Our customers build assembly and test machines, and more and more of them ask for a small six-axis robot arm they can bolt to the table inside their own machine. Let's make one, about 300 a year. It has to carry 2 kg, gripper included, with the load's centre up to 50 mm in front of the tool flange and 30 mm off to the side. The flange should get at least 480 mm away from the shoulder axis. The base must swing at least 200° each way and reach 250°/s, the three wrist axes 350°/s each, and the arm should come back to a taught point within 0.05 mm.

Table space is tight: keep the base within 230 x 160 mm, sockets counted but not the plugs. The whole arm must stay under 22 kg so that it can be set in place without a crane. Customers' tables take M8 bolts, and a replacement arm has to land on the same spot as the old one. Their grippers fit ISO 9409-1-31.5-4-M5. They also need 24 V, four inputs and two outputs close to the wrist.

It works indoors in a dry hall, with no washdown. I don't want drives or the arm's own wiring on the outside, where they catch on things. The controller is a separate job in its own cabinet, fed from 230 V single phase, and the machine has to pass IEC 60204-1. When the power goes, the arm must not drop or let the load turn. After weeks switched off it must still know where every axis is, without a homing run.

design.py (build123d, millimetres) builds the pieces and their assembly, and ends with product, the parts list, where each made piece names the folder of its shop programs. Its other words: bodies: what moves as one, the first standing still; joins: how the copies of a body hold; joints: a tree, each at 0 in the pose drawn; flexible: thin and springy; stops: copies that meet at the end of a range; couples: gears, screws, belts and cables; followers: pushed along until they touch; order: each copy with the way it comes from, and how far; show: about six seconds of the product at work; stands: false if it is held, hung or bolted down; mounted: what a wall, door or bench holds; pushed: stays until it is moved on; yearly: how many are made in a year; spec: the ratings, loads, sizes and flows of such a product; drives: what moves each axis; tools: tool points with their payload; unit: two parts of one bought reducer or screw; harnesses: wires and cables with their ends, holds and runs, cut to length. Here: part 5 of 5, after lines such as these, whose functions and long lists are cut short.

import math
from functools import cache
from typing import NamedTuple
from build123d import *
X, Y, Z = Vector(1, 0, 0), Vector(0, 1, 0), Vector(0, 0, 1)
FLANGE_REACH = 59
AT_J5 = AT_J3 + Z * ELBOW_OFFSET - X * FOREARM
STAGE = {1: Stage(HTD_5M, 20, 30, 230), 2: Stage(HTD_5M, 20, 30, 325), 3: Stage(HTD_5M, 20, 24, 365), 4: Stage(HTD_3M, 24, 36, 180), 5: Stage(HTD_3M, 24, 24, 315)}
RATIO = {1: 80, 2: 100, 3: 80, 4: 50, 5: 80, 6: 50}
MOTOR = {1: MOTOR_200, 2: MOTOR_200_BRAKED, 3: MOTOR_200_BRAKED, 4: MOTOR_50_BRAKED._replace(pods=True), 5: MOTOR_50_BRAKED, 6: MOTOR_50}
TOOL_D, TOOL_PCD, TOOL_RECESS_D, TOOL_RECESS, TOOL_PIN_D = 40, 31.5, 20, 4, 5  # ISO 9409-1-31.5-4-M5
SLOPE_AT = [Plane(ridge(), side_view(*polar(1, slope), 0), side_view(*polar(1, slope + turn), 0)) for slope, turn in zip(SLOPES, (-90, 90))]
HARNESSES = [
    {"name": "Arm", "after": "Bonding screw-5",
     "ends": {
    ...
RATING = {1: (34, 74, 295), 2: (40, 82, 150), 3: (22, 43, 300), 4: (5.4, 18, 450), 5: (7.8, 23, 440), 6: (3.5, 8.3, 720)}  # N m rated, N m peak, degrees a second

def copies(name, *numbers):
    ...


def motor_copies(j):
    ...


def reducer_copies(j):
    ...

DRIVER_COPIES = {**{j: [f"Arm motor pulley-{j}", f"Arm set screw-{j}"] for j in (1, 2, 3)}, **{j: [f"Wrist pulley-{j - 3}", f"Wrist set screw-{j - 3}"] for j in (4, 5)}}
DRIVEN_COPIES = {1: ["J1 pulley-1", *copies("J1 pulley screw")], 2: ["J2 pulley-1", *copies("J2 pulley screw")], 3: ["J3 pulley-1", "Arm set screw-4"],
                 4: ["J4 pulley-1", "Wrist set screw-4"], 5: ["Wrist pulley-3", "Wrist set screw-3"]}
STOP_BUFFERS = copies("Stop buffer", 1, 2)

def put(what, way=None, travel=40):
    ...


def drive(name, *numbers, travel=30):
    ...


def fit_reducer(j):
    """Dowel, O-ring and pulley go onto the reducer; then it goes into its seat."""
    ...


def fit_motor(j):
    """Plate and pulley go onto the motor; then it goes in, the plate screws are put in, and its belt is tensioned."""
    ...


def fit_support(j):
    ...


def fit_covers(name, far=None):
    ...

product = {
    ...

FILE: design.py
    "couples": [  # with the flexspline held, the circular spline follows the wave generator by one part in ratio + 1
        *({"follows": f"J{j} input", "drive": f"J{j}", "ratio": RATIO[j] + 1, "between": [f"J{j} wave generator-1", f"J{j} circular spline-1"], "unit": True} for j in STAGE),
        {"follows": "J6 input", "drive": "J6", "ratio": -RATIO[6], "between": ["J6 wave generator-1", "J6 flexspline-1"], "unit": True},
        *({"follows": f"J{j} rotor", "drive": f"J{j} input", "between": [DRIVER_COPIES[j][0], DRIVEN_COPIES[j][0]], "belt": f"J{j} belt-1"} for j in STAGE),
    ],
    "drives": [{"joint": f"J{j}", "by": [f"J{j} stator-1", f"J{j} rotor-1"], "rated": rated, "peak": peak, "speed": speed, "brake": bool(MOTOR[j].brake)} for j, (rated, peak, speed) in RATING.items()],
    "tools": [{"on": "Tool flange-1", "at": list(AT_J5 - X * FLANGE_REACH), "payload_kg": 2}],
    "harnesses": HARNESSES,
    "order": [
        put("Base-1"), *fit_reducer(1), *fit_motor(1),

        {"group": "holder", "steps": [put("Cell holder-1"), put("Cell O-ring-1", -Y), put("Cell O-ring-2", Y)]},  # the rings are folded and tucked into their grooves
        {"put": ["@holder"], "path": [[0, 0, -16], [40, 0, 0]]}, drive("Holder screw"), put("Cell-1", -Y, 50), put("Cell-2", Y, 50), drive("Deck screw"),
        put("Stop segment-1", Z), drive("Segment screw"), put("Stop ring-1", Z), put("J1 sleeve-1", Z, 70),
        {"group": "shoulder", "steps": [put("Shoulder-1"), put(STOP_BUFFERS, -Z)]}, put("@shoulder", Z), drive("J1 output screw", travel=220),
        put("Tie mount-3", Z, 220), drive("Mount screw", 3, travel=220), put("Saddle cover-1", Z, 180), drive("Saddle screw", 1, 2), drive("Saddle screw", 3, 4),
        *(put(f"Buffer-{k}", slope.z_dir, 10) for k, slope in enumerate(SLOPE_AT, 1)),
        put("Upper arm-1", Z, 110), *fit_reducer(2), drive("J2 output screw", travel=100), put("Cable bracket-1", Y, 90), drive("Bracket screw", 1, 2, travel=100), *fit_support(2), *fit_motor(2),
        put("Elbow-1", Z, 110), *fit_reducer(3), drive("J3 output screw", travel=110), put(copies("Pillar", 1, 2, 3, 4), X, 110), *fit_reducer(4), *fit_motor(4),
        {"put": ["Cable bracket-2"], "path": [[0, 0, 2.5], [0, 100, 0]]}, drive("Bracket screw", 3, 4, travel=100), *fit_support(3), *fit_motor(3),
        put("J4 sleeve-1", -X, 50), put("Forearm-1", -X), drive("J4 output screw", travel=230),  # with a 250 mm hexagon driver, through the fork's root; in service, with a short key from the side once the J5 motor is out
        put("Root plug-1", -X, 130), {"put": ["Tie mount-9"], "path": [[0, 10, 0], [20, 0, 0], [0, 80, 0]]}, drive("Mount screw", 9, travel=90),
        {"group": "wrist", "steps": [put("Wrist-1"), put("Wrist cap-1", X), drive("Wrist cap screw")]},
        put("@wrist", -X, 80), *fit_reducer(5), drive("J5 output screw", travel=80), *fit_support(5), *fit_motor(5), put(copies("Dowel", 6, 7), -X),
        {"put": ["Wrist bracket-1"], "path": [[0, 0, 15], [0, 70, 0]]}, drive("Wrist bracket screw"),
        {"group": "J6 motor", "steps": [put(motor_copies(6)), put("J6 wave generator-1", -X), drive("J6 set screw", 1), drive("J6 set screw", 2)]},  # flush with the shaft's end
        {"group": "J6 drive", "steps": [put("J6 adapter-1"), put([c for c in reducer_copies(6) if "wave" not in c], -X), drive("J6 reducer screw"), put("@J6 motor", X), drive("J6 motor screw", travel=70),
                                        put("Dowel-8", -X), put("Tool flange-1", -X), drive("Tool flange screw"), drive("Tool centre screw")]},
        put("@J6 drive", -X, 80), drive("Adapter screw", travel=50), put("J6 gear cover-1", -X),
        put(copies("Tie mount", 4, 5, 6, 7, 8), Y), drive("Mount screw", 4, 5, 6, 7, 8),
        put(copies("Bonding serrated washer", 1, 2, 3, 4, 5), Y, 110), drive("Bonding screw", travel=110),
        {"group": "floor", "steps": [put("Bottom plate-1"), put(copies("Tie mount", 1, 2), Z), drive("Mount screw", 1, 2), put("J1 cable pot-1", Z), put("J1 cable drum-1", Z, 110),
                                     drive("Drum screw", 1, 2, travel=110), put("J1 pot lid-1", Z)]},
        put("@floor", -Z, 110), drive("Bottom screw"),
        {"group": "panel", "steps": [put("Connector panel-1"), put("Power socket-1", X), drive("Power socket screw"), put("Signal socket-1", X), put(copies("Screw lock", 1, 2), X),
                                     drive("Earth screw"), put("Earth serrated washer-1", -X), put("Earth nut-1", -X),
                                     put(copies("Spacer", 1, 2, 3, 4), -X), put("Junction board-1", -X), drive("Board screw")]},
        put("@panel", X), drive("Panel screw"),
        {"group": "socket cover", "steps": [put("Forearm cable cover-1"), put("Hand socket-1", -Y), put("Hand socket nut-1", Y)]},
        {"group": "elbow cap", "steps": [put("Elbow cap-1"), put("J4 cable pot-1", -X), put("J4 cable drum-1", -X), drive("Drum screw", 3, 4, travel=50), put("J4 pot lid-1", -X)]},
        put("@elbow cap", X), drive("Elbow cap screw"), *fit_covers("Shoulder"), *fit_covers("Arm"), *fit_covers("Forearm", "@socket cover"),
        put("Side plate-1", -Y), drive("Side plate screw", 1, 2, 3, 4), put("Side plate-2", Y), drive("Side plate screw", 5, 6, 7, 8),
    ],
    "show": [
        {"move": {"J1": 60, "J2": 45, "J3": 10, "J5": 35, "J6": 90}, "seconds": 1.3},
        {"move": {"J2": 62, "J3": 8, "J5": 20}, "seconds": 0.6},
        {"move": {"J2": 20, "J3": 0, "J5": 70}, "seconds": 0.8},
        {"move": {"J1": -70, "J2": 40, "J3": -55, "J4": 180, "J5": -75, "J6": -270}, "seconds": 1.8},
        {"move": {"J1": 0, "J2": 0, "J3": 0, "J4": 0, "J5": 0, "J6": 0}, "seconds": 1.5},
    ],
    "stands": False,
    "mounted": ["Base-1"],  # by four M8 bolts, which belong to the table
    "spec": {"mates": [["Tool flange-1", f"PCD {TOOL_PCD}"]], "grams": 19000},
}
